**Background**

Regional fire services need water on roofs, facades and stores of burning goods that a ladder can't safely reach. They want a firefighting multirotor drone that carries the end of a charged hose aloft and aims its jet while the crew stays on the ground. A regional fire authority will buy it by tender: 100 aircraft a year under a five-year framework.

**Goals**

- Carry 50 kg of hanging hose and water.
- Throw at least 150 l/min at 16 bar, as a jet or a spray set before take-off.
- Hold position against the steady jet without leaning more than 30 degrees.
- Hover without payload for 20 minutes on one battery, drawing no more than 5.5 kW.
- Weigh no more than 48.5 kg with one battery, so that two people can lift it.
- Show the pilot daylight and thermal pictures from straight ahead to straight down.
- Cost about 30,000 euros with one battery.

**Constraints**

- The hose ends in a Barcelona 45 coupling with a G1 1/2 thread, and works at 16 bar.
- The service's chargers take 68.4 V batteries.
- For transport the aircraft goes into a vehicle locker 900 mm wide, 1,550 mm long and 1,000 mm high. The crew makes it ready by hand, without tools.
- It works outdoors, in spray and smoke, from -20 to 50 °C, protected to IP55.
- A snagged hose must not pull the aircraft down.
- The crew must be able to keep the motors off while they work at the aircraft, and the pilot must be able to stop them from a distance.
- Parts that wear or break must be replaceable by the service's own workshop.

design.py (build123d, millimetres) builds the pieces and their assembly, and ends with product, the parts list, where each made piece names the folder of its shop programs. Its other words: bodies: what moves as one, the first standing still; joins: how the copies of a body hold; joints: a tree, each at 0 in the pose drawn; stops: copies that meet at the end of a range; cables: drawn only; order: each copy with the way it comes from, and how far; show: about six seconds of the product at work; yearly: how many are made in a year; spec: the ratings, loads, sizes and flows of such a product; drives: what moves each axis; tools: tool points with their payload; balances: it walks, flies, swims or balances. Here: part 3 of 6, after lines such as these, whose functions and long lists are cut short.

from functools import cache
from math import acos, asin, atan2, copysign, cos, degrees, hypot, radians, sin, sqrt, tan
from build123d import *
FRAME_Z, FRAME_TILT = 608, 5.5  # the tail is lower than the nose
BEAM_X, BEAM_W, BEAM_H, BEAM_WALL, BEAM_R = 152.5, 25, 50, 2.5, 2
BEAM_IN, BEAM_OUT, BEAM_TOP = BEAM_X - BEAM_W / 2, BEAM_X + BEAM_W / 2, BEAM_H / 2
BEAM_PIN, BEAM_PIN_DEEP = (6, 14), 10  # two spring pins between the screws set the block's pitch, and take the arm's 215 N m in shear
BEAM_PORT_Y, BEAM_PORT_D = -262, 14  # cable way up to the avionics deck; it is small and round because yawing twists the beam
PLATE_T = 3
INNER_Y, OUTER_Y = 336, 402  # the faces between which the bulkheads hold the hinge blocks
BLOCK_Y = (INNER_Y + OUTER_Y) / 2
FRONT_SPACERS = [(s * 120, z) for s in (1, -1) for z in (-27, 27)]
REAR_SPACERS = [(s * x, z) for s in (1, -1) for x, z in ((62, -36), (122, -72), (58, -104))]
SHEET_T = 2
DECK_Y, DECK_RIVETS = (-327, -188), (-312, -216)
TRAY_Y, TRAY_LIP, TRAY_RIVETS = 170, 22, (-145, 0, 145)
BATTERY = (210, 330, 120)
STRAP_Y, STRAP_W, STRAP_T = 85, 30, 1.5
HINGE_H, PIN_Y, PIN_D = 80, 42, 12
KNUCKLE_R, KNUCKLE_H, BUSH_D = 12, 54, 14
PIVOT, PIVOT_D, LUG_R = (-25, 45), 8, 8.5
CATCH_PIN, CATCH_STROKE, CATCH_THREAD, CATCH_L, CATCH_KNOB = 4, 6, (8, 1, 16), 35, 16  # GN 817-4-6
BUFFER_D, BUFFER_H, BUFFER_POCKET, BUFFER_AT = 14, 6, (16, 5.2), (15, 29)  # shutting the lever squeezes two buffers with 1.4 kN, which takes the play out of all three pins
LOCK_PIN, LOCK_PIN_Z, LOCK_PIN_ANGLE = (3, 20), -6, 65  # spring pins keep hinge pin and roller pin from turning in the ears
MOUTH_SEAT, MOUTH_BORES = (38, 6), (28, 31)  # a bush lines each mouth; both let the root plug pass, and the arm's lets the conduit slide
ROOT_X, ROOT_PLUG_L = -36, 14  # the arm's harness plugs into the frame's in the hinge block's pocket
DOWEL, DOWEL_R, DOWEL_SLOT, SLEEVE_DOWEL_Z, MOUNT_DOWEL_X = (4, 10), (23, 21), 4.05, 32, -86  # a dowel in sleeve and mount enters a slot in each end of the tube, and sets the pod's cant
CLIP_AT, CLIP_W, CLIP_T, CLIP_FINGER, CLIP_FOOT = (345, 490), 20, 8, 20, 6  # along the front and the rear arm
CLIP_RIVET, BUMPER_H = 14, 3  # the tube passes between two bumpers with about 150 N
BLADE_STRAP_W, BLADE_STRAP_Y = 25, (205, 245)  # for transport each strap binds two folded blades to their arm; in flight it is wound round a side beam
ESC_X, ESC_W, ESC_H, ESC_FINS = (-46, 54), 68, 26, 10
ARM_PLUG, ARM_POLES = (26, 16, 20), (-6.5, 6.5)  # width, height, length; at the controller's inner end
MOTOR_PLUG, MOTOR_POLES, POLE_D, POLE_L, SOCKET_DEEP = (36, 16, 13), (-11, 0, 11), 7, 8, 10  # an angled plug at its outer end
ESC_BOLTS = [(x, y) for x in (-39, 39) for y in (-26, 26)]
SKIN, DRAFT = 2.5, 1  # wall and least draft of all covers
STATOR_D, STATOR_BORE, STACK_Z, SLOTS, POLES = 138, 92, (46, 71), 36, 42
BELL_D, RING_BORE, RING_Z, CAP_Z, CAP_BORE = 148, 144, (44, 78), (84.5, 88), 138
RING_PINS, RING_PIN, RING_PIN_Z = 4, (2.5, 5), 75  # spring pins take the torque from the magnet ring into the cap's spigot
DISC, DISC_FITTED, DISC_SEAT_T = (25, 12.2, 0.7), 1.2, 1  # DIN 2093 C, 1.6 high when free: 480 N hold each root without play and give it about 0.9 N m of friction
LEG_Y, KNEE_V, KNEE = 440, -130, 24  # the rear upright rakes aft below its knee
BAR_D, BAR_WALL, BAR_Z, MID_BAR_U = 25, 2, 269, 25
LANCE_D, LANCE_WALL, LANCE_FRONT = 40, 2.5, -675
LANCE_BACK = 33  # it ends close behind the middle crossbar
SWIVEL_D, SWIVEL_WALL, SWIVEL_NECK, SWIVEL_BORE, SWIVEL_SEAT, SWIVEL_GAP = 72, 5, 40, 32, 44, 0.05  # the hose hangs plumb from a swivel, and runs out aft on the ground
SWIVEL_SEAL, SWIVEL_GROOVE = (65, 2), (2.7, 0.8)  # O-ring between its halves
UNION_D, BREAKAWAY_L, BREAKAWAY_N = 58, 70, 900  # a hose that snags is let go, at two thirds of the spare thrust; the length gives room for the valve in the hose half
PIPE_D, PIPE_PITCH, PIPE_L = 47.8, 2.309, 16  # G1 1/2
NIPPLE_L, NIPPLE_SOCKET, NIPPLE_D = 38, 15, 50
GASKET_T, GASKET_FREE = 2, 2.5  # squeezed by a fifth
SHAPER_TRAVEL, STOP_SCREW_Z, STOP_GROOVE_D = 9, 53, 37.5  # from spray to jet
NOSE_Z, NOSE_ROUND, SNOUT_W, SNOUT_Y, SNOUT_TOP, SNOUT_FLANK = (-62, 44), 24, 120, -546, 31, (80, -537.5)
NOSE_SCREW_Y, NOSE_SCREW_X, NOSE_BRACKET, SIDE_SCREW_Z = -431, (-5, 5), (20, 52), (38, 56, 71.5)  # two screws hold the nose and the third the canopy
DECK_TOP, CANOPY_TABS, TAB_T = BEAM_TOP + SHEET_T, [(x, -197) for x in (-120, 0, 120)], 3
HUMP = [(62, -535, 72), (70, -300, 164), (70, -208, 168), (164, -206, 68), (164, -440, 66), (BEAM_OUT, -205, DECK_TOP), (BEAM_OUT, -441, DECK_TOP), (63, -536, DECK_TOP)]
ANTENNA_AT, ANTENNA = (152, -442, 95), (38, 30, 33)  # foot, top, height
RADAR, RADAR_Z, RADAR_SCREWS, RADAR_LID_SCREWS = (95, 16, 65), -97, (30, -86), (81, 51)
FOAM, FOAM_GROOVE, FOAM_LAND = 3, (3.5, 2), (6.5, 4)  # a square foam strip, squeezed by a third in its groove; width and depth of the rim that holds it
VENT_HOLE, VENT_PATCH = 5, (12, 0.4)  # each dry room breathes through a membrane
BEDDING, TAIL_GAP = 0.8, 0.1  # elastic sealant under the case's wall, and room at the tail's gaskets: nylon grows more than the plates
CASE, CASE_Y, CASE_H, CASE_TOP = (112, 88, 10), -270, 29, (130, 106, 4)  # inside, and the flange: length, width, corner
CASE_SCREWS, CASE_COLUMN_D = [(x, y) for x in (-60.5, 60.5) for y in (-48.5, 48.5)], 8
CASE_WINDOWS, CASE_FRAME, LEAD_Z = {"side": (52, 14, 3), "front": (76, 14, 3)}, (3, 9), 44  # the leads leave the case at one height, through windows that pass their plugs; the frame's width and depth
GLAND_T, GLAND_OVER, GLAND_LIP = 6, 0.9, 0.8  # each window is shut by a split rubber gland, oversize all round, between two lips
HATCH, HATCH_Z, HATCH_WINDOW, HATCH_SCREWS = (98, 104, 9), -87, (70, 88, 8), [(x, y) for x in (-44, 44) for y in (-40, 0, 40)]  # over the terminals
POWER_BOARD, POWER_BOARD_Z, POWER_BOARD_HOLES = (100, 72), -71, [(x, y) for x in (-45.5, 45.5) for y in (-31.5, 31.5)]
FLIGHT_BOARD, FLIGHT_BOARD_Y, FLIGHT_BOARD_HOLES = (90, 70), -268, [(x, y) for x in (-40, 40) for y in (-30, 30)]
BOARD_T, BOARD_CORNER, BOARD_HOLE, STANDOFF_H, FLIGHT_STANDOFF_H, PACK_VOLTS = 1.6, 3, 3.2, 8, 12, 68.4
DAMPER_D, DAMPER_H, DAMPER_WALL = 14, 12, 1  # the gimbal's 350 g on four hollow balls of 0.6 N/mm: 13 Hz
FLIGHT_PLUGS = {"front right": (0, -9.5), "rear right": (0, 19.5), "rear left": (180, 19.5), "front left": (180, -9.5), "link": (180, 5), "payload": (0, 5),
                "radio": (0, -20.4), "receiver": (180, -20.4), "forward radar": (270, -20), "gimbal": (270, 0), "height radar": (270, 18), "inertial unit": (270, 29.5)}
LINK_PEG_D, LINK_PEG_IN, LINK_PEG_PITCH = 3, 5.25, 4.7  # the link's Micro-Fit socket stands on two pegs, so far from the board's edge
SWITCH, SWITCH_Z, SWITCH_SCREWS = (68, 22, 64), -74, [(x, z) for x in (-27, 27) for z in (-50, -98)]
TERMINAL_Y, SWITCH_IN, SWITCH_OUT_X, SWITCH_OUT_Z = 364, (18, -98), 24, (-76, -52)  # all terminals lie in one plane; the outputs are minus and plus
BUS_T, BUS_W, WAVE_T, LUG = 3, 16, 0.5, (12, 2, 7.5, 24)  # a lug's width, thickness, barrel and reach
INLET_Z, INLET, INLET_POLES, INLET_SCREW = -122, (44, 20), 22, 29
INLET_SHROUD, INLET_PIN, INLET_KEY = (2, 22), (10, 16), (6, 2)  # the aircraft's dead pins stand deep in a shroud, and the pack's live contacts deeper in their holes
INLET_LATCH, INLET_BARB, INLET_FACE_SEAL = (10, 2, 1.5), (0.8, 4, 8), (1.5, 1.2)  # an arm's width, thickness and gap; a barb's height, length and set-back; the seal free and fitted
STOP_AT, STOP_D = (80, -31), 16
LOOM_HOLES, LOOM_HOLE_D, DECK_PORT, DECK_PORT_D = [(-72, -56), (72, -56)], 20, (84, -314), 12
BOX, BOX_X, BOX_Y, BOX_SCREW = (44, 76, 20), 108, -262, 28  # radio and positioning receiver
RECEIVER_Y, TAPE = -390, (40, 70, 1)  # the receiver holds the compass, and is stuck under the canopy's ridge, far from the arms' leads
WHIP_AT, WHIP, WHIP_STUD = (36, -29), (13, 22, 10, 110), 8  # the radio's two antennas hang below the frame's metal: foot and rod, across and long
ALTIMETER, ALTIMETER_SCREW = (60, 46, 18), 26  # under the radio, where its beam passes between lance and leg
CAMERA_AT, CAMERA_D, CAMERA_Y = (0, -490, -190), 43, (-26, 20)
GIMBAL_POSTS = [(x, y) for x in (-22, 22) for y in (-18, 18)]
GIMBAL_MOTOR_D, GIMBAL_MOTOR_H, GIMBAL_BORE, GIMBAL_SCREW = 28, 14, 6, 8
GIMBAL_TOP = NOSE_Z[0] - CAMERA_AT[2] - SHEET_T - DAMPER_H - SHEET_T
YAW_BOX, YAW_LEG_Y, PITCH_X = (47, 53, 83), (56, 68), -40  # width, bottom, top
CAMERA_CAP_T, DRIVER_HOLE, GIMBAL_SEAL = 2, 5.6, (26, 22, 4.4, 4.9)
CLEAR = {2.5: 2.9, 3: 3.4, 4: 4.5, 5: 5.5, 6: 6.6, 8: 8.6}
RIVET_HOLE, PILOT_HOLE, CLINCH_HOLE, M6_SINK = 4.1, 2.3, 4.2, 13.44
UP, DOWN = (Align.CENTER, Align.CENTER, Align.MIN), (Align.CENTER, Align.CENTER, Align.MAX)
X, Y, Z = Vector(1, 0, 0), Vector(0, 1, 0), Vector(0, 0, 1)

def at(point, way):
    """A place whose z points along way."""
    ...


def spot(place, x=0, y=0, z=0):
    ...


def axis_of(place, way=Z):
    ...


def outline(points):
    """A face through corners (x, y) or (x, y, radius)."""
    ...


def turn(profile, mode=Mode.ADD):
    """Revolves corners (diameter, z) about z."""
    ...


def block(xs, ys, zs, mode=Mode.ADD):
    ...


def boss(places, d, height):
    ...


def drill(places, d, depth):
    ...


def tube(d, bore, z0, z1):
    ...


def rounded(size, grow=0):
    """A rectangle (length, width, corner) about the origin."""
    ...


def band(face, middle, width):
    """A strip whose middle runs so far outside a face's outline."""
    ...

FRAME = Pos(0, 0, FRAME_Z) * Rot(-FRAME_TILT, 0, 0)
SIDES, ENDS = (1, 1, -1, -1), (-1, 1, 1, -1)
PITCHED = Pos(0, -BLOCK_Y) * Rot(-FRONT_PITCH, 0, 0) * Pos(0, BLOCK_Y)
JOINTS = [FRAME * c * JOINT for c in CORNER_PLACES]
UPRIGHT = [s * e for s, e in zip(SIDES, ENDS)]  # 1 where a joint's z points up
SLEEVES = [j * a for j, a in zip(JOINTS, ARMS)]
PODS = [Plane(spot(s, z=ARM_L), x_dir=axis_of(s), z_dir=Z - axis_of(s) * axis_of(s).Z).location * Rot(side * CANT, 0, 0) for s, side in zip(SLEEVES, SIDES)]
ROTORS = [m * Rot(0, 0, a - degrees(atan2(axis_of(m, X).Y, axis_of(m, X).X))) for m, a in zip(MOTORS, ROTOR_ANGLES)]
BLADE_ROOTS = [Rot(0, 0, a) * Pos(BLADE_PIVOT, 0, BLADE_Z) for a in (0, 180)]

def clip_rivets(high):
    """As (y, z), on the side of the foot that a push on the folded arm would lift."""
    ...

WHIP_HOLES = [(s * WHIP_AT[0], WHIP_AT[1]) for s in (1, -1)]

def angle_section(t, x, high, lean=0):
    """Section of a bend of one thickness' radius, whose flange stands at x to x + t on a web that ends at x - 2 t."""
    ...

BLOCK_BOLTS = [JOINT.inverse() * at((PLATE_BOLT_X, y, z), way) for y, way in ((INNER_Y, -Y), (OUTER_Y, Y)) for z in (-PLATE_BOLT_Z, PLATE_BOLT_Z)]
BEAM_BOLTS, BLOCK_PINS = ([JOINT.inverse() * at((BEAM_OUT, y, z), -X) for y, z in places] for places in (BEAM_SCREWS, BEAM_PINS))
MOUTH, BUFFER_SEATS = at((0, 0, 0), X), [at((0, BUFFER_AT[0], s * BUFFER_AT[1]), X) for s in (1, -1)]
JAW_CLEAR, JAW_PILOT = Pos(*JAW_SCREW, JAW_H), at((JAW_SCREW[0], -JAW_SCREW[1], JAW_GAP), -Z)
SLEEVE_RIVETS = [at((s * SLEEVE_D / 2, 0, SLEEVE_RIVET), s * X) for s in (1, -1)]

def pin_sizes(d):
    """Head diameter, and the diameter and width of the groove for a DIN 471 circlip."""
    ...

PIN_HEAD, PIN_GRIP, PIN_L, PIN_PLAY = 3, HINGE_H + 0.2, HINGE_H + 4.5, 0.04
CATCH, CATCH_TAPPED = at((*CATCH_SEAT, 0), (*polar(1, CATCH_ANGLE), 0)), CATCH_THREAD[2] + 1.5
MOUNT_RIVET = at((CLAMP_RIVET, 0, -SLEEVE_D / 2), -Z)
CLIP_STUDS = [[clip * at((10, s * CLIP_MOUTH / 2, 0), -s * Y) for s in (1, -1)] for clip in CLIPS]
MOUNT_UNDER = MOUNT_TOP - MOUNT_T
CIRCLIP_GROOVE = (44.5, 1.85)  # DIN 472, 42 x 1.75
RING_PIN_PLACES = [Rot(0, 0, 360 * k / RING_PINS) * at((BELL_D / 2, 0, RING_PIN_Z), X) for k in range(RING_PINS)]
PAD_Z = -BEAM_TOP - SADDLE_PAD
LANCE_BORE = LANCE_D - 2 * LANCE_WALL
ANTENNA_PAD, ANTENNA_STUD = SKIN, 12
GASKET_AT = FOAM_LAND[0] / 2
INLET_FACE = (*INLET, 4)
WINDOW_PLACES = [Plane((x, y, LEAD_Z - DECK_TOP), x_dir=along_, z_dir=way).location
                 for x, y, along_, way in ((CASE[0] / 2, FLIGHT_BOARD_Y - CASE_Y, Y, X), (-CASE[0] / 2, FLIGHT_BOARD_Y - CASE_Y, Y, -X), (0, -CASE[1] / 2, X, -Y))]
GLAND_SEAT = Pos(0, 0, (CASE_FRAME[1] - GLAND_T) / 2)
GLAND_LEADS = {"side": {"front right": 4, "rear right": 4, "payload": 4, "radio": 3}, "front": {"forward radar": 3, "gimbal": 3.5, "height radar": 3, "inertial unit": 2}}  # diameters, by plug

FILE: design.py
def make_avionics_case():
    """Stands on four columns round the flight control board; its wall is bedded on the deck."""
    with BuildPart() as case:
        extrude(Pos(0, 0, BEDDING) * rounded(CASE, SKIN), CASE_H - BEDDING)
        extrude(Pos(0, 0, CASE_H) * rounded(CASE_TOP), -FOAM_LAND[1])
        boss([Pos(x, y) for x, y in CASE_SCREWS], CASE_COLUMN_D, CASE_H)
        for window, size in zip(WINDOW_PLACES, (CASE_WINDOWS[wall] for wall in ("side", "side", "front"))):
            extrude(window * rounded(size, CASE_FRAME[0]), CASE_FRAME[1])
            extrude(window * rounded(size, -GLAND_LIP), CASE_FRAME[1], mode=Mode.SUBTRACT)
            extrude(window * GLAND_SEAT * rounded(size), GLAND_T, mode=Mode.SUBTRACT)
        extrude(rounded(CASE), CASE_H, mode=Mode.SUBTRACT)
        extrude(Pos(0, 0, CASE_H) * band(rounded(CASE), GASKET_AT, FOAM_GROOVE[0]), -FOAM_GROOVE[1], mode=Mode.SUBTRACT)
        drill([Pos(x, y, CASE_H) for x, y in CASE_SCREWS], CLEAR[3], CASE_H)
    return case.part


def make_case_lid():
    with BuildPart() as lid:
        extrude(rounded(CASE_TOP), SHEET_T)
        drill([Pos(x, y, SHEET_T) for x, y in CASE_SCREWS], CLEAR[3], SHEET_T)
        drill([Pos(0, 0, SHEET_T)], VENT_HOLE, SHEET_T)
    return lid.part


def make_case_seal(wall):
    """One half of a gland, at its free size. The two are laid round the leads and pushed into their window."""
    with BuildPart() as seal:
        with BuildSketch():
            add(rounded(CASE_WINDOWS[wall], GLAND_OVER))
            split(bisect_by=Plane.XZ, keep=Keep.BOTTOM)
            for name, d in GLAND_LEADS[wall].items():
                with Locations((FLIGHT_PLUGS[name][1], 0)):
                    Circle(d / 2, mode=Mode.SUBTRACT)
        extrude(amount=GLAND_T)
    return seal.part


def make_vent():
    with BuildPart() as vent:
        Cylinder(VENT_PATCH[0] / 2, VENT_PATCH[1], align=UP)
    return vent.part


# ---------------------------------------------------------------- electrics and gimbal

BUS_ENDS = [(INLET_POLES / 2, INLET_Z), SWITCH_IN]
BUS_L = (Vector(BUS_ENDS[1]) - Vector(BUS_ENDS[0])).length


def make_bus_bar():
    """From a pole of the battery socket to its input on the main switch."""
    with BuildPart() as bar:
        with BuildSketch():
            SlotCenterToCenter(BUS_L, BUS_W)
            with GridLocations(BUS_L, 0, 2, 1):
                Circle(CLEAR[8] / 2, mode=Mode.SUBTRACT)
        extrude(amount=BUS_T)
    return bar.part


def make_board(size, holes, plugs):
    with BuildPart() as board:
        with BuildSketch():
            RectangleRounded(*size, BOARD_CORNER)
            with Locations(*holes):
                Circle(BOARD_HOLE / 2, mode=Mode.SUBTRACT)
            with Locations((LINK_PEG_IN - size[0] / 2, plugs["link"][1])), GridLocations(0, LINK_PEG_PITCH, 1, 2):
                Circle(LINK_PEG_D / 2, mode=Mode.SUBTRACT)
        extrude(amount=BOARD_T)
    return board.part


BRACKET_W, BRACKET_BACK, BRACKET_DROP, BRACKET_PORT_D, BRACKET_POSTS = 76, -32, 32, 20, [(y, x) for x, y in GIMBAL_POSTS]
BRACKET_FLANGE = CAMERA_AT[1] - SNOUT_Y - SHEET_T
BRACKET_HOLE_Z = NOSE_Z[0] - RADAR_SCREWS[1]


def make_radar_bracket():
    """Its x points forward and its z down from the nose's floor."""
    with BuildPart() as bracket:
        block((BRACKET_BACK, BRACKET_FLANGE - SHEET_T), (-BRACKET_W / 2, BRACKET_W / 2), (0, SHEET_T))
        extrude(Plane.XZ * angle_section(SHEET_T, BRACKET_FLANGE, BRACKET_DROP), BRACKET_W / 2, both=True)
        drill([Pos(x, y, SHEET_T) for x, y in BRACKET_POSTS], CLEAR[3], SHEET_T)
        drill([Pos(0, 0, SHEET_T)], BRACKET_PORT_D, SHEET_T)
        drill([at((BRACKET_FLANGE, s * RADAR_SCREWS[0], BRACKET_HOLE_Z), -X) for s in (1, -1)], CLEAR[3], SHEET_T)
    return bracket.part


def gimbal_holes(place, depth):
    """The cable way and the two screw holes at a gimbal motor's face."""
    drill([place], GIMBAL_BORE, depth)
    drill([place * Pos(s * GIMBAL_SCREW) for s in (1, -1)], CLEAR[2.5], depth)


def make_gimbal_plate():
    with BuildPart() as plate:
        with BuildSketch():
            RectangleRounded(58, 50, 7)
        extrude(amount=SHEET_T)
        drill([Pos(x, y, SHEET_T) for x, y in GIMBAL_POSTS], CLINCH_HOLE, SHEET_T)
        gimbal_holes(Pos(0, 0, SHEET_T), SHEET_T)
    return plate.part


# Each gimbal motor's z runs from its fixed face to its turning face.
YAW_MOTOR = Pos(0, 0, GIMBAL_TOP) * Rot(180, 0, 0)
ROLL_MOTOR = Pos(0, YAW_LEG_Y[0], 0) * Rot(90, 0, 0)
PITCH_MOTOR = Pos(PITCH_X, 0, 0) * Rot(0, 90, 0)
YAW_FLOOR, YAW_BOARD_Y = 3, 26


def make_yaw_arm():
    half, low, high = YAW_BOX[0] / 2, *YAW_BOX[1:]
    top = GIMBAL_TOP - GIMBAL_MOTOR_H
    with BuildPart() as arm:
        block((-half, half), (-22, YAW_LEG_Y[1]), (low, high))
        fillet(arm.edges().filter_by(Axis.Z) + arm.edges().group_by(Axis.Z)[-1], 5)
        boss([Pos(0, 0, high)], GIMBAL_MOTOR_D, top - high)
        with BuildSketch(Plane.XZ.offset(-YAW_LEG_Y[0])):
            Circle(GIMBAL_MOTOR_D / 2 + 1)
            Rectangle(GIMBAL_MOTOR_D + 2, low + 2, align=(Align.CENTER, Align.MIN))
        extrude(amount=YAW_LEG_Y[0] - YAW_LEG_Y[1])
        block((SKIN - half, half - SKIN), (SKIN - 22, YAW_LEG_Y[0]), (low, high - 4), Mode.SUBTRACT)  # room for the gimbal's controller
        drill([Pos(0, 0, top - YAW_FLOOR)], GIMBAL_MOTOR_D - 5, top - low)
        block((-11.5, 11.5), (YAW_LEG_Y[0] + YAW_FLOOR, YAW_LEG_Y[1]), (-7, low + 23), Mode.SUBTRACT)  # cable channel
        block((-5, 5), (YAW_LEG_Y[0] - 1, YAW_LEG_Y[1]), (low + 2, low + 23), Mode.SUBTRACT)
        gimbal_holes(Pos(0, 0, top), YAW_FLOOR)
        gimbal_holes(ROLL_MOTOR, YAW_FLOOR)
    return arm.part


ROLL_FACE = YAW_LEG_Y[0] - GIMBAL_MOTOR_H
ROLL_ARM = Pos(0, ROLL_FACE, 0) * Plane(origin=(0, 0, 0), x_dir=-X, z_dir=-Y).location


def make_roll_arm():
    """Its x points to the pitch motor's side and its z forward from the roll motor."""
    half = GIMBAL_MOTOR_D / 2
    with BuildPart() as arm:
        block((0, -PITCH_X - SHEET_T), (-half, half), (0, SHEET_T))
        extrude(Plane.XZ * angle_section(SHEET_T, -PITCH_X, ROLL_FACE), half, both=True)
        boss([Pos(), at((-PITCH_X, 0, ROLL_FACE), X)], GIMBAL_MOTOR_D, SHEET_T)
        gimbal_holes(Pos(0, 0, SHEET_T), SHEET_T)
        gimbal_holes(ROLL_ARM.inverse() * PITCH_MOTOR, SHEET_T)
    return arm.part


def make_camera_shell():
    bore = CAMERA_D - 6
    side = PITCH_MOTOR * Pos(0, 0, GIMBAL_MOTOR_H)
    with BuildPart() as shell:
        boss([at((0, CAMERA_Y[0], 0), Y)], CAMERA_D, CAMERA_Y[1] - CAMERA_Y[0])
        fillet(shell.edges().filter_by(GeomType.CIRCLE).sort_by(Axis.Y)[0], 2.5)
        boss([side], GIMBAL_MOTOR_D - 2, 14)
        drill([at((0, CAMERA_Y[1], 0), Y)], bore, CAMERA_Y[1] - CAMERA_Y[0] - 2)
        drill([at((0, CAMERA_Y[1], 0), Y)], bore - 4, 60)
        gimbal_holes(side * Pos(0, 0, 12), 12)
        drill([side * Pos(s * GIMBAL_SCREW, 0, 53) for s in (1, -1)], DRIVER_HOLE, 53 - YAW_FLOOR)  # for the screws and their driver
    return shell.part


def make_camera_cap():
    with BuildPart() as cap:
        Cylinder(CAMERA_D / 2, CAMERA_CAP_T, align=UP)
        chamfer(cap.edges().sort_by(Axis.Z)[-1], 1)
    return cap.part


# ---------------------------------------------------------------- bought parts

@cache
def make_screw(standard, d, length):
    """ISO 4762 cap, ISO 7380 button, ISO 7045 pan, ISO 10642 countersunk, or a pan-head tapping screw."""
    tip = [(0, -length), (0.77 * d, -length), (d, 0.12 * d - length)]
    if standard == "ISO4762":
        head = {3: 5.5, 4: 7, 5: 8.5, 6: 10, 8: 13}[d]
        profile = [*tip, (d, 0), (head, 0), (head, 0.9 * d), (0.9 * head, d), (0, d)]
    elif standard == "ISO10642":
        profile = [*tip, (d, -0.62 * d), (2.24 * d, 0), (0, 0)]
    elif standard == "ISO7380":
        head = {3: 5.7, 4: 7.6, 5: 9.5, 6: 10.5, 8: 14}[d]
        profile = [*tip, (d, 0), (head, 0), (head, 0.08 * d), (0.9 * head, 0.22 * d), (0.42 * head, 0.55 * d), (0, 0.55 * d)]
    else:
        head, tip = (5.5, [(0, -length), (0.6, -length), (d, 0.8 * d - length)]) if standard == "TAPPING" else (2 * d, tip)
        profile = [*tip, (d, 0), (head, 0), (head, 0.4 * d), (0.6 * head, 0.83 * d), (0, 0.83 * d)]
    with BuildPart() as screw:
        turn(profile)
        with BuildSketch(Plane.XY.offset(profile[-1][1])):
            RegularPolygon(0.3 * d, 6, major_radius=False)
        extrude(amount=-0.4 * d, mode=Mode.SUBTRACT)
    return screw.part


def make_nut(d, flats, height, collar=0):
    with BuildPart() as nut:
        with BuildSketch():
            RegularPolygon(flats / 2, 6, major_radius=False)
        extrude(amount=height)
        if collar:
            Cylinder(0.46 * flats, height + collar, align=UP)
        Hole(d / 2)
    return nut.part


RIVET_D, RIVET_HEAD, RIVET_RIM, RIVET_CROWN, RIVET_BULB, MANDREL_D = 4, 8.4, 0.59, 1.7, 5.8, 2.45


@cache
def make_rivet(grip):
    """A dome-head blind rivet, as set."""
    bore, shank, tail = MANDREL_D / 2, RIVET_D / 2, (0.54 * RIVET_D, -grip - RIVET_D)
    with BuildPart() as rivet:
        with BuildSketch(Plane.XZ):
            with BuildLine():
                Polyline((RIVET_HEAD / 2, RIVET_RIM), (RIVET_HEAD / 2, 0), (shank, 0), (shank, -grip))
                Spline((shank, -grip), (RIVET_BULB / 2, -grip - 0.4 * RIVET_D), tail, tangents=((1, 0), (-0.2, -1)))
                Polyline(tail, (bore, tail[1]), (bore, RIVET_CROWN))
                ThreePointArc((bore, RIVET_CROWN), (0.32 * RIVET_HEAD, RIVET_RIM + 0.72 * (RIVET_CROWN - RIVET_RIM)), (RIVET_HEAD / 2, RIVET_RIM))
            make_face()
        revolve(axis=Axis.Z)
    return rivet.part


def make_hinge_bush():
    with BuildPart() as bush:
        turn([(PIN_D, 1, 0.9), (20, 1), (20, 0), (BUSH_D, 0), (BUSH_D, -10.4), (BUSH_D - 0.44, -11), (PIN_D, -11)])
        block((-0.1, 0.1), (-20, 0), (-12, 2), Mode.SUBTRACT)  # the joint
    return bush.part


def make_spring_pin(d, length):
    """ISO 8752, as pressed in."""
    with BuildPart() as pin:
        turn([(0.6 * d, 0), (0.8 * d, 0), (d, -0.2 * d), (d, 0.2 * d - length), (0.8 * d, -length), (0.6 * d, -length)])
        block((-0.06 * d, 0.06 * d), (-d, 0), (-length, 0), Mode.SUBTRACT)
    return pin.part


def make_dowel():
    d, length = DOWEL
    with BuildPart() as dowel:
        Cylinder(d / 2, length, align=UP)
        chamfer(dowel.edges().filter_by(GeomType.CIRCLE), 0.1 * d)
    return dowel.part


def make_disc_spring():
    outer, inner, t = DISC
    with BuildPart() as disc:
        turn([(outer, 0), (outer, t), (inner, DISC_FITTED), (inner, DISC_FITTED - t)])
    return disc.part


def make_mouth_bush(bore):
    d, deep = MOUTH_SEAT
    with BuildPart() as bush:
        turn([(bore, -0.2, 2.5), (d - 0.1, -0.2), (d - 0.1, -deep), (bore, -deep, 2.5)])
    return bush.part


def make_buffer():
    with BuildPart() as buffer:
        Cylinder(BUFFER_D / 2, BUFFER_H, align=UP)
    return buffer.part


def make_blade_strap():
    with BuildPart() as strap:
        with BuildSketch(Plane.XZ):
            add(band(rounded((BEAM_W, BEAM_H, BEAM_R)), STRAP_T / 2, STRAP_T))
        extrude(amount=BLADE_STRAP_W / 2, both=True)
    return strap.part


def make_circlip(d):
    """DIN 471, sprung into its groove."""
    thick, lug, back, hole, wide, gap = {PIN_D: (1, 3.3, 1.8, 1.7, 3.4, 3.3), PIVOT_D: (0.8, 3.2, 1.5, 1.2, 2.4, 1.8)}[d]
    inner, across = pin_sizes(d)[1] / 2, (gap + wide) / 2
    with BuildPart() as ring:
        with BuildSketch() as flat:
            with Locations((0, 0.2 * back)):
                Circle(inner + 0.8 * back)
            with Locations((-across, -0.6 * inner), (across, -0.6 * inner)):
                Rectangle(wide, inner + lug, align=(Align.CENTER, Align.MAX))
            Circle(inner + lug, mode=Mode.INTERSECT)
            Circle(inner, mode=Mode.SUBTRACT)
            Rectangle(gap, inner + 2 * lug, align=(Align.CENTER, Align.MAX), mode=Mode.SUBTRACT)
            fillet(flat.vertices(), 0.15 * back)
            with Locations(*((s * across, -sqrt((inner + lug - hole) ** 2 - across ** 2)) for s in (1, -1))):
                Circle(hole / 2, mode=Mode.SUBTRACT)
        extrude(amount=thick)
    return ring.part


BORE_CIRCLIP_T = 1.75


def make_bore_circlip():
    """DIN 472, 42 x 1.75."""
    outer, lug, back, hole, gap = CIRCLIP_GROOVE[0] / 2, 5.9, 4.1, 2.5, 7.1
    reach, across = outer - lug + hole, gap / 2 + hole
    angle = asin(across / reach)
    with BuildPart() as ring:
        with BuildSketch() as flat:
            Circle(outer + back)
            with Locations((0, -0.2 * back)):
                Circle(outer - 0.8 * back, mode=Mode.SUBTRACT)
            with Locations(Rot(0, 0, degrees(angle)) * Pos(-gap / 4, -outer)):
                Rectangle(2 * hole + gap / 2, 2 * lug)
            mirror(about=Plane.YZ)
            Circle(outer, mode=Mode.INTERSECT)
            Rectangle(gap, 2 * outer, align=(Align.CENTER, Align.MAX), mode=Mode.SUBTRACT)
            fillet(flat.vertices(), 0.2 * back)
            with Locations(*((s * across, -reach * cos(angle)) for s in (1, -1))):
                Circle(hole / 2, mode=Mode.SUBTRACT)
        extrude(amount=BORE_CIRCLIP_T)
    return ring.part


CATCH_HEX = 5

def make_catch_body():
    """Its hexagon seats on z = 0."""
    d, pitch, length = CATCH_THREAD
    with BuildPart() as body:
        turn([(0, 0), (d, 0), (d, 0.6 * pitch - length), (d - 1.2 * pitch, -length), (0, -length)])
        with BuildSketch():
            RegularPolygon(5, 6, major_radius=False, rotation=30)
        extrude(amount=CATCH_HEX)
        Hole(CATCH_PIN / 2 + 0.03)
    return body.part


def make_catch_pin():
    tip, low, top = -CATCH_THREAD[2] - CATCH_STROKE, CATCH_HEX + 0.3, CATCH_L - CATCH_THREAD[2]
    with BuildPart() as pin:
        turn([(0, tip), (CATCH_PIN - 0.6, tip), (CATCH_PIN - 0.03, tip + 0.3), (CATCH_PIN - 0.03, low), (10, low), (10, low + 6, 3), (CATCH_KNOB, top - 4, 1), (CATCH_KNOB, top, 2), (0, top)])
    return pin.part


def make_clip_bumper():
    with BuildPart() as bumper:
        turn([(0, BUMPER_H), (4, BUMPER_H), (9, 0.6), (9, 0), (4, 0), (4, -CLIP_T), (6, -CLIP_T), (3, -CLIP_T - 3), (0, -CLIP_T - 3)])
    return bumper.part


def make_edging(opening, t):
    """A U strip laid round an opening in a wall that reaches from z = 0 down to -t."""
    with BuildPart() as edging:
        for grow, top, high, mode in ((1, 1, 1, Mode.ADD), (0, 0, t, Mode.ADD), (1, -t, 1, Mode.ADD), (-1, 1, t + 2, Mode.SUBTRACT)):
            with BuildSketch(Plane.XY.offset(top)):
                RectangleRounded(opening[0] + 2 * grow, opening[1] + 2 * grow, opening[2] + grow)
            extrude(amount=-high, mode=mode)
    return edging.part


def make_grommet(hole, bore, flange, t):
    """The push-in kind, with a flange on one side and a barbed cone on the other."""
    with BuildPart() as grommet:
        turn([(bore, 2, 0.4), (flange, 2, 0.8), (flange, 0), (hole, 0), (hole, -t), (hole + 1.6, -t), (hole - 1, -t - 3), (bore, -t - 3, 0.4)])
    return grommet.part


def make_clinch_nut():
    with BuildPart() as nut:
        turn([(3, 1.5), (6.3, 1.5), (6.3, 0), (CLINCH_HOLE, 0), (CLINCH_HOLE, -0.9), (3, -0.9)])
    return nut.part


def make_set_screw(d, length):
    with BuildPart() as screw:
        turn([(0, 0), (d, 0), (d, 0.12 * d - length), (0.76 * d, -length), (0, -length)])
    return screw.part


TOOTH_ROOT = 51


def make_stator_stack():
    with BuildPart() as stack:
        with BuildSketch(Plane.XY.offset(STACK_Z[0])):
            Circle(STATOR_D / 2)
            Circle(STATOR_BORE / 2, mode=Mode.SUBTRACT)
            with PolarLocations(TOOTH_ROOT, SLOTS):
                Rectangle(STATOR_D / 2 - TOOTH_ROOT + 1, 5, align=(Align.MIN, Align.CENTER), mode=Mode.SUBTRACT)
        extrude(amount=STACK_Z[1] - STACK_Z[0])
    return stack.part


def make_stator_winding():
    inner, outer = 2 * TOOTH_ROOT + 1, STATOR_D - 6
    with BuildPart() as winding:
        for z, way in zip(STACK_Z, (-1, 1)):
            turn([(inner, z), (outer, z), (outer, z + 5 * way, 3), (inner, z + 5 * way, 3)])
        with BuildSketch(Plane.XY.offset(STACK_Z[0])):
            with PolarLocations((inner + outer) / 4, SLOTS):
                Rectangle((outer - inner) / 2 - 1, 4.6)
        extrude(amount=STACK_Z[1] - STACK_Z[0])
    return winding.part


def make_magnet_ring():
    face = STATOR_D / 2 + 0.6
    with BuildPart() as ring:
        add(tube(BELL_D, RING_BORE, *RING_Z))
        with BuildSketch(Plane.XY.offset(STACK_Z[0])):
            with PolarLocations(face, POLES):
                Rectangle(RING_BORE / 2 - face + 0.5, 8.6, align=(Align.MIN, Align.CENTER))
        extrude(amount=STACK_Z[1] - STACK_Z[0])
        drill(RING_PIN_PLACES, *RING_PIN)
    return ring.part


ESC_ENDS = [Pos(x) * Rot(0, 0, a) * Plane.YZ.location for x, a in zip(ESC_X, (180, 0))]  # z points out of each end


def make_speed_controller():
    low = MOUNT_UNDER - ESC_H
    with BuildPart() as esc:
        block(ESC_X, (-ESC_W / 2, ESC_W / 2), (low, MOUNT_UNDER))
        fillet(esc.edges().filter_by(Axis.Z), 6)
        with Locations((sum(ESC_X) / 2, 0, low)), GridLocations(0, 6, 1, 7):
            Box(84, 2, ESC_FINS, align=DOWN)
        drill([Pos(x, y, MOUNT_UNDER) for x, y in ESC_BOLTS], CLEAR[4], ESC_H)
        for end, size in zip(ESC_ENDS, (ARM_PLUG, MOTOR_PLUG)):
            with BuildSketch(Plane(end)):
                RectangleRounded(size[0] + 0.1, size[1] + 0.1, 6)
            extrude(amount=-SOCKET_DEEP, mode=Mode.SUBTRACT)  # its two sockets are potted in
    return esc.part


def make_socket(size, poles):
    with BuildPart() as socket:
        with BuildSketch():
            RectangleRounded(*size[:2], 6)
        extrude(amount=-SOCKET_DEEP)
        drill([Pos(x) for x in poles], POLE_D, POLE_L + 0.5)
    return socket.part


def make_plug(size, poles):
    with BuildPart() as plug:
        with BuildSketch():
            RectangleRounded(*size[:2], 6)
        extrude(amount=size[2])
        boss([Pos(x, 0, -POLE_L) for x in poles], POLE_D, POLE_L)
    return plug.part


def make_box(size, holes, corner=4):
    """A potted unit that stands on z = 0, with blind M3 threads in that face."""
    with BuildPart() as unit:
        Box(*size, align=UP)
        fillet(unit.edges().filter_by(Axis.Z), corner)
        chamfer(unit.edges().group_by(Axis.Z)[-1], 1.5)
        if holes:
            drill([at((x, y, 0), -Z) for x, y in holes], 3, 7)
    return unit.part


RADAR_SIZE = (RADAR[0], RADAR[2], RADAR[1])
RADAR_HOLES = [(s * RADAR_SCREWS[0], RADAR_SCREWS[1] - RADAR_Z - RADAR[2] / 2) for s in (1, -1)]
BOX_HOLES, ALTIMETER_HOLES = [(0, -BOX_SCREW), (0, BOX_SCREW)], [(-ALTIMETER_SCREW, 0), (ALTIMETER_SCREW, 0)]


def make_forward_radar():
    with BuildPart() as radar:
        add(make_box(RADAR_SIZE, RADAR_HOLES))
        with Locations((0, 0, RADAR_SIZE[2])), GridLocations(*RADAR_LID_SCREWS, 2, 2):  # the sunk screws of its lid
            Cylinder(3.2, 2, align=DOWN, mode=Mode.SUBTRACT)
            Cylinder(2.5, 2, align=DOWN)
            Cylinder(1, 1.2, align=DOWN, mode=Mode.SUBTRACT)
    return radar.part


def make_battery():
    w, length, high = BATTERY
    with BuildPart() as pack:
        Box(w, length, high, align=UP)
        fillet(pack.edges().filter_by(Axis.Y), 10)
        chamfer(pack.faces().filter_by(Axis.Y).edges(), 3)
        with Locations((0, 0, high)):
            Box(130, 56, 22, align=DOWN, mode=Mode.SUBTRACT)  # grip
            Box(130, 18, 8, align=DOWN)
    return pack.part


def make_battery_strap():
    w, high = BATTERY[0], BATTERY[2] + SHEET_T
    with BuildPart() as strap:
        with BuildSketch(Plane.XZ):
            for grow, mode in ((STRAP_T, Mode.ADD), (0, Mode.SUBTRACT)):
                half = w / 2 + grow
                add(outline([(-half, -grow, 1 + grow), (half, -grow, 1 + grow), (half, high + grow, 10 + grow), (-half, high + grow, 10 + grow)]), mode=mode)
        extrude(amount=STRAP_W / 2, both=True)
        block((w / 2 + 1, w / 2 + 9), (-STRAP_W / 2 - 3, STRAP_W / 2 + 3), (40, 80))  # cam buckle
    return strap.part


INLET_OUT, INLET_IN, INLET_EAR, PLUG_OUT = 46, TERMINAL_Y - INNER_Y + PLATE_T, 3, 24
INLET_FLOOR, BARB_Z = INLET_OUT - INLET_SHROUD[1], INLET_OUT - INLET_BARB[2]
INLET_POSTS, POST_THREAD = [at((s * INLET_POLES / 2, 0, -INLET_IN), -Z) for s in (1, -1)], 12


def make_battery_socket():
    barb, long_, _ = INLET_BARB
    with BuildPart() as socket:
        with BuildSketch(Plane.XY.offset(-INLET_IN)):
            RectangleRounded(*INLET, 4)
        extrude(amount=INLET_IN + INLET_OUT)
        with BuildSketch():
            RectangleRounded(2 * INLET_SCREW + 10, 12, 3)
        extrude(amount=INLET_EAR)
        drill([Pos(s * INLET_SCREW, 0, INLET_EAR) for s in (1, -1)], CLEAR[3], INLET_EAR)
        extrude(Pos(0, 0, INLET_FLOOR) * rounded(INLET_FACE, -INLET_SHROUD[0]), INLET_SHROUD[1], mode=Mode.SUBTRACT)
        block((-INLET_KEY[0] / 2, INLET_KEY[0] / 2), (INLET[1] / 2 - INLET_SHROUD[0] - INLET_KEY[1], INLET[1] / 2), (INLET_FLOOR, INLET_OUT))
        boss([Pos(s * INLET_POLES / 2, 0, INLET_FLOOR) for s in (1, -1)], *INLET_PIN)
        with BuildSketch(Plane.XZ):
            for s in (1, -1):
                add(outline([(s * INLET[0] / 2, BARB_Z), (s * (INLET[0] / 2 + barb), BARB_Z), (s * INLET[0] / 2, BARB_Z + long_)]))
        extrude(amount=INLET_LATCH[0] / 2, both=True)
        block((-1, 1), (-INLET[1] / 2, INLET[1] / 2), (-INLET_IN - 12, -INLET_IN))  # barrier between the terminals
        drill(INLET_POSTS, 8, POST_THREAD)
    return socket.part


def make_battery_plug():
    """Its two latches are squeezed at their tails to let go."""
    (wide, thick, gap), face, side = INLET_LATCH, INLET_OUT + INLET_FACE_SEAL[1], INLET[0] / 2
    root, tail = face + PLUG_OUT / 3, face + PLUG_OUT
    with BuildPart() as plug:
        extrude(Pos(0, 0, face) * rounded(INLET_FACE, -INLET_SHROUD[0] - 0.1), INLET_FLOOR + 0.2 - face)
        block((-INLET_KEY[0] / 2 - 0.1, INLET_KEY[0] / 2 + 0.1), (INLET[1] / 2 - INLET_SHROUD[0] - INLET_KEY[1] - 0.1, INLET[1]), (INLET_FLOOR, face), Mode.SUBTRACT)
        drill([at((s * INLET_POLES / 2, 0, INLET_FLOOR), -Z) for s in (1, -1)], INLET_PIN[0], INLET_PIN[1] + 1)
        extrude(Pos(0, 0, face) * rounded(INLET_FACE), PLUG_OUT)
        with BuildSketch(Plane.XZ):
            for s in (1, -1):
                add(outline([(s * (side + x), z) for x, z in ((0, root), (gap, root), (gap, BARB_Z), (0.1, BARB_Z), (0.1, BARB_Z - 1), (gap, BARB_Z - 3.5), (gap + thick, BARB_Z - 3.5),
                                                             (gap + thick, tail), (gap, tail), (gap, root + thick), (0, root + thick))]))
        extrude(amount=wide / 2, both=True)
    return plug.part


def make_plug_seal():
    with BuildPart() as seal:
        extrude(band(rounded(INLET_FACE), -(INLET_SHROUD[0] + 0.1) / 2, INLET_SHROUD[0] + 0.1), -INLET_FACE_SEAL[0])
    return seal.part


SWITCH_INPUTS = [at((s * SWITCH_IN[0], TERMINAL_Y, SWITCH_IN[1]), Y) for s in (1, -1)]
SWITCH_OUTPUTS = [at((s * SWITCH_OUT_X, TERMINAL_Y, z), Y) for s in (1, -1) for z in SWITCH_OUT_Z]
SWITCH_FEET = [at((x, INNER_Y, z), -Y) for x, z in SWITCH_SCREWS]


def make_main_switch():
    w, deep, high = SWITCH
    post = TERMINAL_Y - INNER_Y - deep
    with BuildPart() as switch:
        block((-w / 2, w / 2), (INNER_Y, INNER_Y + deep), (SWITCH_Z - high / 2, SWITCH_Z + high / 2))
        fillet(switch.edges().filter_by(Axis.Y), 3)
        for places, d, thread_d in ((SWITCH_INPUTS, 15, 8), (SWITCH_OUTPUTS, LUG[0] - 0.5, 6)):
            boss([p * Pos(0, 0, -post) for p in places], d, post)
            drill(places, thread_d, POST_THREAD)
        drill(SWITCH_FEET, 4, 10)
    return switch.part


def make_cable_lug():
    """For 16 mm2 and M6; its lead leaves along x."""
    wide, t, barrel, reach = LUG
    with BuildPart() as lug:
        with BuildSketch():
            Circle(wide / 2)
            Rectangle(wide / 2 + 0.2, wide, align=(Align.MIN, Align.CENTER))
            Circle(3.2, mode=Mode.SUBTRACT)
        extrude(amount=t)
        for x, size in ((wide / 2, (wide, t, 0.4)), (reach - 11, (barrel, barrel, barrel / 2 - 0.02))):
            with BuildSketch(Plane.YZ.offset(x)):
                with Locations((0, size[1] / 2)):
                    RectangleRounded(*size)
        loft()
        boss([at((reach - 11, 0, barrel / 2), X)], barrel, 11)
        drill([at((reach, 0, barrel / 2), X)], barrel - 2, 11)
    return lug.part


def make_stop_button():
    with BuildPart() as button:
        turn([(0, 9), (15, 9), (17, 7), (17, 3), (20, 2), (20, 0), (STOP_D, 0), (STOP_D, -12), (12, -12), (12, -19), (0, -19)])
    return button.part


def make_standoff(height):
    """M3: a stud below, a thread above."""
    with BuildPart() as post:
        with BuildSketch():
            RegularPolygon(5.5 / 2, 6, major_radius=False)
        extrude(amount=height)
        Cylinder(3 / 2, 4, align=DOWN)
        drill([Pos(0, 0, height)], 3, 5)
    return post.part


def make_damper():
    """A hollow ball between an M3 stud and a tapped insert."""
    with BuildPart() as damper:
        with Locations((0, 0, DAMPER_H / 2)):
            Sphere(DAMPER_D / 2)
            Box(DAMPER_D, DAMPER_D, DAMPER_H, mode=Mode.INTERSECT)
            Sphere(DAMPER_D / 2 - DAMPER_WALL - 0.5, mode=Mode.SUBTRACT)
        turn([(0, DAMPER_H), (5, DAMPER_H), (5, DAMPER_H - 6), (0, DAMPER_H - 6)])
        turn([(0, 1.5), (7, 1.5), (7, 0), (3, 0), (3, -4), (0, -4)])
        drill([Pos(0, 0, DAMPER_H)], 3, 5)
        drill([at((DAMPER_D / 2, 0, DAMPER_H / 2), X)], 1.5, 3)  # it breathes
    return damper.part


def make_pad(size):
    """Round (diameter, height) or square (length, width, height)."""
    with BuildPart() as pad:
        Box(*size, align=UP) if len(size) == 3 else Cylinder(size[0] / 2, size[1], align=UP)
    return pad.part


def make_radio_antenna():
    """Its stud points to -z, and its rod is turned to +y."""
    foot, reach, rod, length = WHIP
    with BuildPart() as antenna:
        turn([(0, reach), (foot, reach, 3), (foot, 0), (WHIP_STUD, 0), (WHIP_STUD, -PLATE_T - 6), (0, -PLATE_T - 6)])
        boss([at((0, 0, reach - rod + 2), Y)], rod, length)
        fillet(antenna.edges().sort_by(Axis.Y)[-1], rod / 2 - 1)
    return antenna.part


def make_antenna():
    foot, top, high = ANTENNA
    with BuildPart() as antenna:
        turn([(0, high), (top, high, 3), (foot, 4), (foot, 0), (ANTENNA_STUD, 0), (ANTENNA_STUD, -ANTENNA_PAD - 7), (0, -ANTENNA_PAD - 7)])
    return antenna.part


GIMBAL_THREAD = 4.5


def make_cable_bush():
    with BuildPart() as bush:
        turn([(GIMBAL_BORE - 1, 0.8), (9, 0.8), (9, 0), (GIMBAL_BORE - 0.1, 0), (GIMBAL_BORE - 0.1, 0.2 - SHEET_T), (GIMBAL_BORE - 1, 0.2 - SHEET_T)])
    return bush.part


def make_gimbal_stator():
    with BuildPart() as stator:
        turn([(GIMBAL_BORE + 0.6, 0), (GIMBAL_MOTOR_D, 0), (GIMBAL_MOTOR_D, 4.4), (22, 4.4), (22, 9.4), (GIMBAL_BORE + 0.6, 9.4)])
        drill([at((s * GIMBAL_SCREW, 0, 0), -Z) for s in (1, -1)], 2.5, GIMBAL_THREAD)
    return stator.part


def make_gimbal_rotor():
    """Its hollow shaft runs through the stator in sealed bearings, so the cable way is open to neither winding nor encoder."""
    with BuildPart() as rotor:
        turn([(22.1, 4.8), (GIMBAL_MOTOR_D, 4.8), (GIMBAL_MOTOR_D, GIMBAL_MOTOR_H), (GIMBAL_BORE - 1, GIMBAL_MOTOR_H), (GIMBAL_BORE - 1, 0.3), (GIMBAL_BORE + 0.5, 0.3), (GIMBAL_BORE + 0.5, 9.5), (22.1, 9.5)])
        drill([Pos(s * GIMBAL_SCREW, 0, GIMBAL_MOTOR_H) for s in (1, -1)], 2.5, GIMBAL_THREAD)
    return rotor.part


def make_camera():
    front = CAMERA_Y[0] + 2
    with BuildPart() as camera:
        boss([at((0, front, 0), Y)], CAMERA_D - 6.2, CAMERA_Y[1] - front)
        for x, d in ((-7, 15), (8.5, 12)):  # thermal and daylight lenses
            boss([at((x, front, 0), -Y)], d, 2)
            drill([at((x, front - 2, 0), -Y)], d - 3, 1.5)
    return camera.part


def make_shell_plug(d, wires=()):
    """Pushed into a hole of the camera shell; wires: where they pass it."""
    with BuildPart() as plug:
        Cylinder(d / 2 + 0.2, 2.5, align=UP)
        for x in wires:
            drill([Pos(x, 0, 2.5)], WIRE_D, 2.5)
    return plug.part


WIRE_D, CAMERA_WIRES = 1.4, (-1.5, 1.5)
UNION_IN, UNION_OUT = SWIVEL_SEAT - 2, SWIVEL_SEAT + PIPE_L  # from the swivel's centre to where its ends widen, and to their faces
SWIVEL_LEAN = 90 - degrees(atan2(UNION_D / 2, UNION_IN) + atan2(UNION_D / 2, UNION_OUT + GASKET_T - PIPE_L))  # past plumb, until the ends meet


def dome(r, x, keep):
    """What lies on one side of x of a ball about the origin."""
    with BuildPart() as half:
        Sphere(r, rotation=(0, 90, 0))
        split(bisect_by=Plane.YZ.offset(x), keep=keep)
    return half.part


def make_swivel_half(male):
    """Half of a ball on +x, which turns on the other half about x, and its neck along z. Its ball race is inside."""
    ball = SWIVEL_D / 2
    end = [(PIPE_D, SWIVEL_SEAT), (PIPE_D, UNION_OUT)] if male else [(UNION_D, UNION_IN), (UNION_D, UNION_OUT), (PIPE_D, UNION_OUT), (PIPE_D, SWIVEL_SEAT)]

    with BuildPart() as half:
        turn([(0, 0), (SWIVEL_NECK, 0), (SWIVEL_NECK, ball - 2), *end, (0, end[-1][1])])
        add(dome(ball + 0.3, SWIVEL_GAP, Keep.BOTTOM), mode=Mode.SUBTRACT)  # room for the other half
        add(dome(ball, SWIVEL_GAP, Keep.TOP))
        with BuildPart(mode=Mode.SUBTRACT):
            Cylinder(SWIVEL_BORE / 2, UNION_OUT, align=UP)
            add(dome(ball + 2.5, 2.5, Keep.BOTTOM), mode=Mode.SUBTRACT)
            add(dome(ball - SWIVEL_WALL, 0, Keep.TOP))
        add(Rot(0, 90, 0) * tube(sum(SWIVEL_SEAL) + SWIVEL_GROOVE[0], sum(SWIVEL_SEAL) - SWIVEL_GROOVE[0], 0, SWIVEL_GROOVE[1]), mode=Mode.SUBTRACT)
    return half.part


def make_breakaway():
    """Female at z = 0, male at its far end; it parts at its waist. The valve's open flaps lie inside the male half's wall."""
    body = BREAKAWAY_L - PIPE_L
    with BuildPart() as coupling:
        turn([(PIPE_D, GASKET_T - PIPE_L), (UNION_D, GASKET_T - PIPE_L), (UNION_D, body / 2 - 1), (UNION_D - 4, body / 2 - 1), (UNION_D - 4, body / 2), (UNION_D, body / 2), (UNION_D, body - 2), (PIPE_D, body - 2),
              (PIPE_D, BREAKAWAY_L), (LANCE_BORE, BREAKAWAY_L), (LANCE_BORE, GASKET_T), (PIPE_D, GASKET_T)])
    return coupling.part


def make_hose_coupling():
    """Barcelona 45 half coupling with a G1 1/2 female thread; z points away from the lance."""
    with BuildPart() as coupling:
        turn([(PIPE_D, -PIPE_L + 2), (58, -PIPE_L + 2), (58, 8), (76, 12), (76, 22), (38, 22), (38, GASKET_T), (PIPE_D, GASKET_T)])
        with Locations((0, 0, 22)), PolarLocations(32, 3):
            Box(8, 18, 10, align=UP)  # the three claws
    return coupling.part


def make_o_ring(bore, cord):
    with BuildPart() as ring:
        Torus((bore + cord) / 2, cord / 2)
    return ring.part


# ---------------------------------------------------------------- places of all copies

def each(parents, places):
    return [parent * place for parent in parents for place in places]


def lifted(places, z):
    return [place * Pos(0, 0, z) for place in places]


def framed(places):
    return each([FRAME], places)


def crosswise(y):
    """A plate's place across the frame: its underside at y and its z forward."""
    return FRAME * Plane.XZ.offset(-y).location


def pitched(y):
    """The same in the front cross member."""
    return FRAME * PITCHED * Plane.XZ.offset(-y).location


FLIP = Rot(180, 0, 0)
PINNED = [j * Rot(0 if up > 0 else 180, 0, 0) for j, up in zip(JOINTS, UPRIGHT)]


def on_beam(x, y):
    """A place on a side wall of a beam, with its x along the beam."""
    return FRAME * Pos(x, y) * Plane.YZ.location


def pin_heads(x, y, angle=0):
    """Pins go in from above at all four corners."""
    return [place * Pos(x, up * y, HINGE_H / 2) * Rot(0, 0, up * angle) for place, up in zip(PINNED, UPRIGHT)]


HINGE_PINS, ROLLER_PINS = (pin_heads(0, s * PIN_Y, s * LOCK_PIN_ANGLE) for s in (-1, 1))


REAR_FACE, TAIL_FACE = crosswise(INNER_Y - PLATE_T), crosswise(OUTER_Y + PLATE_T)
DECK, NOSE_FLOOR = FRAME * Pos(0, 0, BEAM_TOP), FRAME * Pos(CAMERA_AT[0], CAMERA_AT[1], NOSE_Z[0])
BRACKET = NOSE_FLOOR * Plane(origin=(0, 0, 0), x_dir=-Y, z_dir=-Z).location
GIMBAL = FRAME * Pos(*CAMERA_AT)
GIMBAL_MOTORS = each([GIMBAL], [YAW_MOTOR, ROLL_MOTOR, PITCH_MOTOR])
CAMERA = GIMBAL * Rot(FRAME_TILT, 0, 0)  # looks level
GIMBAL_ROTORS = [*GIMBAL_MOTORS[:2], CAMERA * PITCH_MOTOR]
GIMBAL_PAIR = [Pos(s * GIMBAL_SCREW) for s in (1, -1)]
POWER_BOARD_AT, FLIGHT_BOARD_AT = REAR_FACE * Pos(0, POWER_BOARD_Z, STANDOFF_H), FRAME * Pos(0, FLIGHT_BOARD_Y, DECK_TOP + FLIGHT_STANDOFF_H)
INLET_AT, STOP = REAR_FACE * Pos(0, INLET_Z), TAIL_FACE * Pos(*STOP_AT) * FLIP
HATCH_AT, CASE_AT = TAIL_FACE * Pos(0, HATCH_Z) * FLIP, FRAME * Pos(0, CASE_Y, DECK_TOP)
BUS_BARS = [Plane((s * (BUS_ENDS[0][0] + BUS_ENDS[1][0]) / 2, TERMINAL_Y, (BUS_ENDS[0][1] + BUS_ENDS[1][1]) / 2), x_dir=(s * (BUS_ENDS[1][0] - BUS_ENDS[0][0]), 0, BUS_ENDS[1][1] - BUS_ENDS[0][1]), z_dir=Y).location for s in (1, -1)]
BUS_TERMINALS = each(framed(BUS_BARS), [Pos(s * BUS_L / 2, 0, BUS_T) for s in (1, -1)])
SOCKETS = framed([Pos(s * BEAM_X, e * LEG_Y, PAD_Z) * Rot(0, 0, 90 - 90 * s) for s, e in zip(SIDES, ENDS)])
NIPPLES = lifted([at((0, y, BAR_Z), way) for y, way in ((LANCE_FRONT, -Y), (LANCE_BACK, Y))], NIPPLE_L - NIPPLE_SOCKET)
SWIVEL_AT = spot(NIPPLES[1], z=GASKET_T + SWIVEL_SEAT)
SWIVEL_IN, SWIVEL_OUT = (Plane(SWIVEL_AT, x_dir=x, z_dir=z).location for x, z in ((-X, -Y), (X, -Z)))
BREAKAWAY, COUPLING = (SWIVEL_OUT * Pos(0, 0, UNION_OUT + z) for z in (0, BREAKAWAY_L))
ROOTS = each(JOINTS, [Pos(ROOT_X) * Plane.YZ.location])
JAWS = each(JOINTS, [Rot(), FLIP])
LID, RIDGE = CASE_AT * Pos(0, 0, CASE_H + SHEET_T), (Vector(HUMP[1]) - Vector(HUMP[0]))
RIDGE_AT = FRAME * Plane((0, RECEIVER_Y, HUMP[0][2] + (RECEIVER_Y - HUMP[0][1]) * RIDGE.Z / RIDGE.Y), x_dir=X, z_dir=(0, RIDGE.Z, -RIDGE.Y)).location * Pos(0, 0, SKIN)  # the canopy's underside
WHIPS = [pitched(PLATE_T - INNER_Y) * Pos(*p) * FLIP for p in WHIP_HOLES]
GLANDS = each([CASE_AT], [window * GLAND_SEAT * half for window in WINDOW_PLACES for half in (Pos(), Pos(0, 0, GLAND_T) * FLIP)])
NOZZLE, BLADES = NIPPLES[0], each(ROTORS, BLADE_ROOTS)
SHAPER = Plane(spot(NOZZLE, z=SHAPER_TRAVEL), x_dir=X, z_dir=-Y).location  # set to jet
NOSE_BRACKETS = framed([Pos(s * BEAM_X, NOSE_SCREW_Y, BEAM_TOP) * Rot(0, 0, 90 - 90 * s) for s in (1, -1)])

PLACES = {
    "Right side beam": [FRAME * Pos(BEAM_X)],
    "Left side beam": [FRAME * Pos(-BEAM_X)],
    "Outer window edging": [on_beam(BEAM_OUT if s > 0 else BEAM_WALL - BEAM_OUT, e * BLOCK_Y) for s, e in zip(SIDES, ENDS)],
    "Inner window edging": [on_beam(x, BLOCK_Y) for x in (BEAM_IN + BEAM_WALL, -BEAM_IN)],
    "Deck port edging": framed([Pos(s * BEAM_X, BEAM_PORT_Y, DECK_TOP) for s in (1, -1)]),
    "Deck grommet": [FRAME * Pos(*DECK_PORT, DECK_TOP)],
    "Bulkhead grommet": [REAR_FACE * Pos(*p) for p in LOOM_HOLES],
    "Beam plug": framed([Pos(s * BEAM_X, e * LEG_Y) * Rot(0, 0, 90 - 90 * e) for s, e in zip(SIDES, ENDS)]),
    "Front bulkhead": [pitched(PLATE_T - INNER_Y), pitched(-OUTER_Y) * Rot(0, 0, 180)],
    "Rear bulkhead": [crosswise(INNER_Y)],
    "Tail plate": [TAIL_FACE],
    "Spacer": [*(pitched(-INNER_Y) * Pos(*p) for p in FRONT_SPACERS), *(crosswise(OUTER_Y) * Pos(*p) for p in REAR_SPACERS)],
    "Avionics deck": [DECK],
    "Battery tray": [DECK],
    "Front right arm clip": [FRAME],
    "Rear right arm clip": [FRAME],
    "Rear left arm clip": [FRAME],
    "Front left arm clip": [FRAME],
    "Clip bumper": framed([at(*(v + (s - 1) * v.X * X for v in (stud.position, axis_of(stud)))) for s, e in zip(SIDES, ENDS) for stud in CLIP_STUDS[e > 0]]),
    "Clip rivet": framed([at((s * (BEAM_OUT + CLIP_FOOT), *p), s * X) for s, e in zip(SIDES, ENDS) for p in clip_rivets(e > 0)]),
    "Blade strap": framed([Pos(s * BEAM_X, BLADE_STRAP_Y[e > 0]) for s, e in zip(SIDES, ENDS)]),
    "Sheet rivet": framed([Pos(s * BEAM_X, y, DECK_TOP) for y in (*DECK_RIVETS, *TRAY_RIVETS) for s in (1, -1)]),
    "Hinge block": JOINTS,
    "Block spring pin": lifted(each(JOINTS, BLOCK_PINS), BEAM_PIN[1] - BEAM_PIN_DEEP),
    "Root socket": ROOTS,
    "Root plug": ROOTS,
    "Root jaw": JAWS,
    "Jaw screw": each(JAWS, [JAW_CLEAR]),
    "Beam screw, thread lock": lifted(each(JOINTS, BEAM_BOLTS), BEAM_WALL),
    "Bulkhead screw, thread lock": lifted(each(JOINTS, BLOCK_BOLTS), PLATE_T),
    "Hinge bush": each(JOINTS, [at((0, -PIN_Y, s * KNUCKLE_H / 2), s * Z) for s in (1, -1)]),
    "Friction ring": each(JOINTS, [Pos(0, -PIN_Y)]),
    "Latch buffer": lifted(each(JOINTS, BUFFER_SEATS), -BUFFER_POCKET[1]),
    "Block mouth bush": each(JOINTS, [MOUTH]),
    "Sleeve mouth bush": each(JOINTS, [MOUTH * FLIP]),
    "Hinge pin": HINGE_PINS,
    "Ear spring pin": [pin * at((LOCK_PIN[1] / 2, 0, LOCK_PIN_Z), X) for pins in zip(HINGE_PINS, ROLLER_PINS) for pin in pins],
    "Hinge circlip": lifted(pin_heads(0, -PIN_Y), -PIN_GRIP - 1.05),
    "Roller pin": ROLLER_PINS,
    "Roller circlip": lifted(pin_heads(0, PIN_Y), -PIN_GRIP - 1.05),
    "Latch roller": each(JOINTS, [Pos(0, PIN_Y)]),
    "Latch lever": JOINTS,
    "Lever pin": pin_heads(*PIVOT),
    "Lever circlip": lifted(pin_heads(*PIVOT), -PIN_GRIP - 0.85),
    "Catch body": each(JOINTS, [CATCH]),
    "Catch pin": each(JOINTS, [CATCH]),
    "Front arm sleeve": [SLEEVES[0], SLEEVES[3]],
    "Rear arm sleeve": SLEEVES[1:3],
    "Front right arm tube": SLEEVES[:1],
    "Rear right arm tube": SLEEVES[1:2],
    "Rear left arm tube": SLEEVES[2:3],
    "Front left arm tube": SLEEVES[3:],
    "Arm rivet": [p for s, pod in zip(SLEEVES, PODS) for p in (*each([s], SLEEVE_RIVETS), pod * MOUNT_RIVET)],
    "Front motor mount": [PODS[0], PODS[3]],
    "Rear motor mount": PODS[1:3],
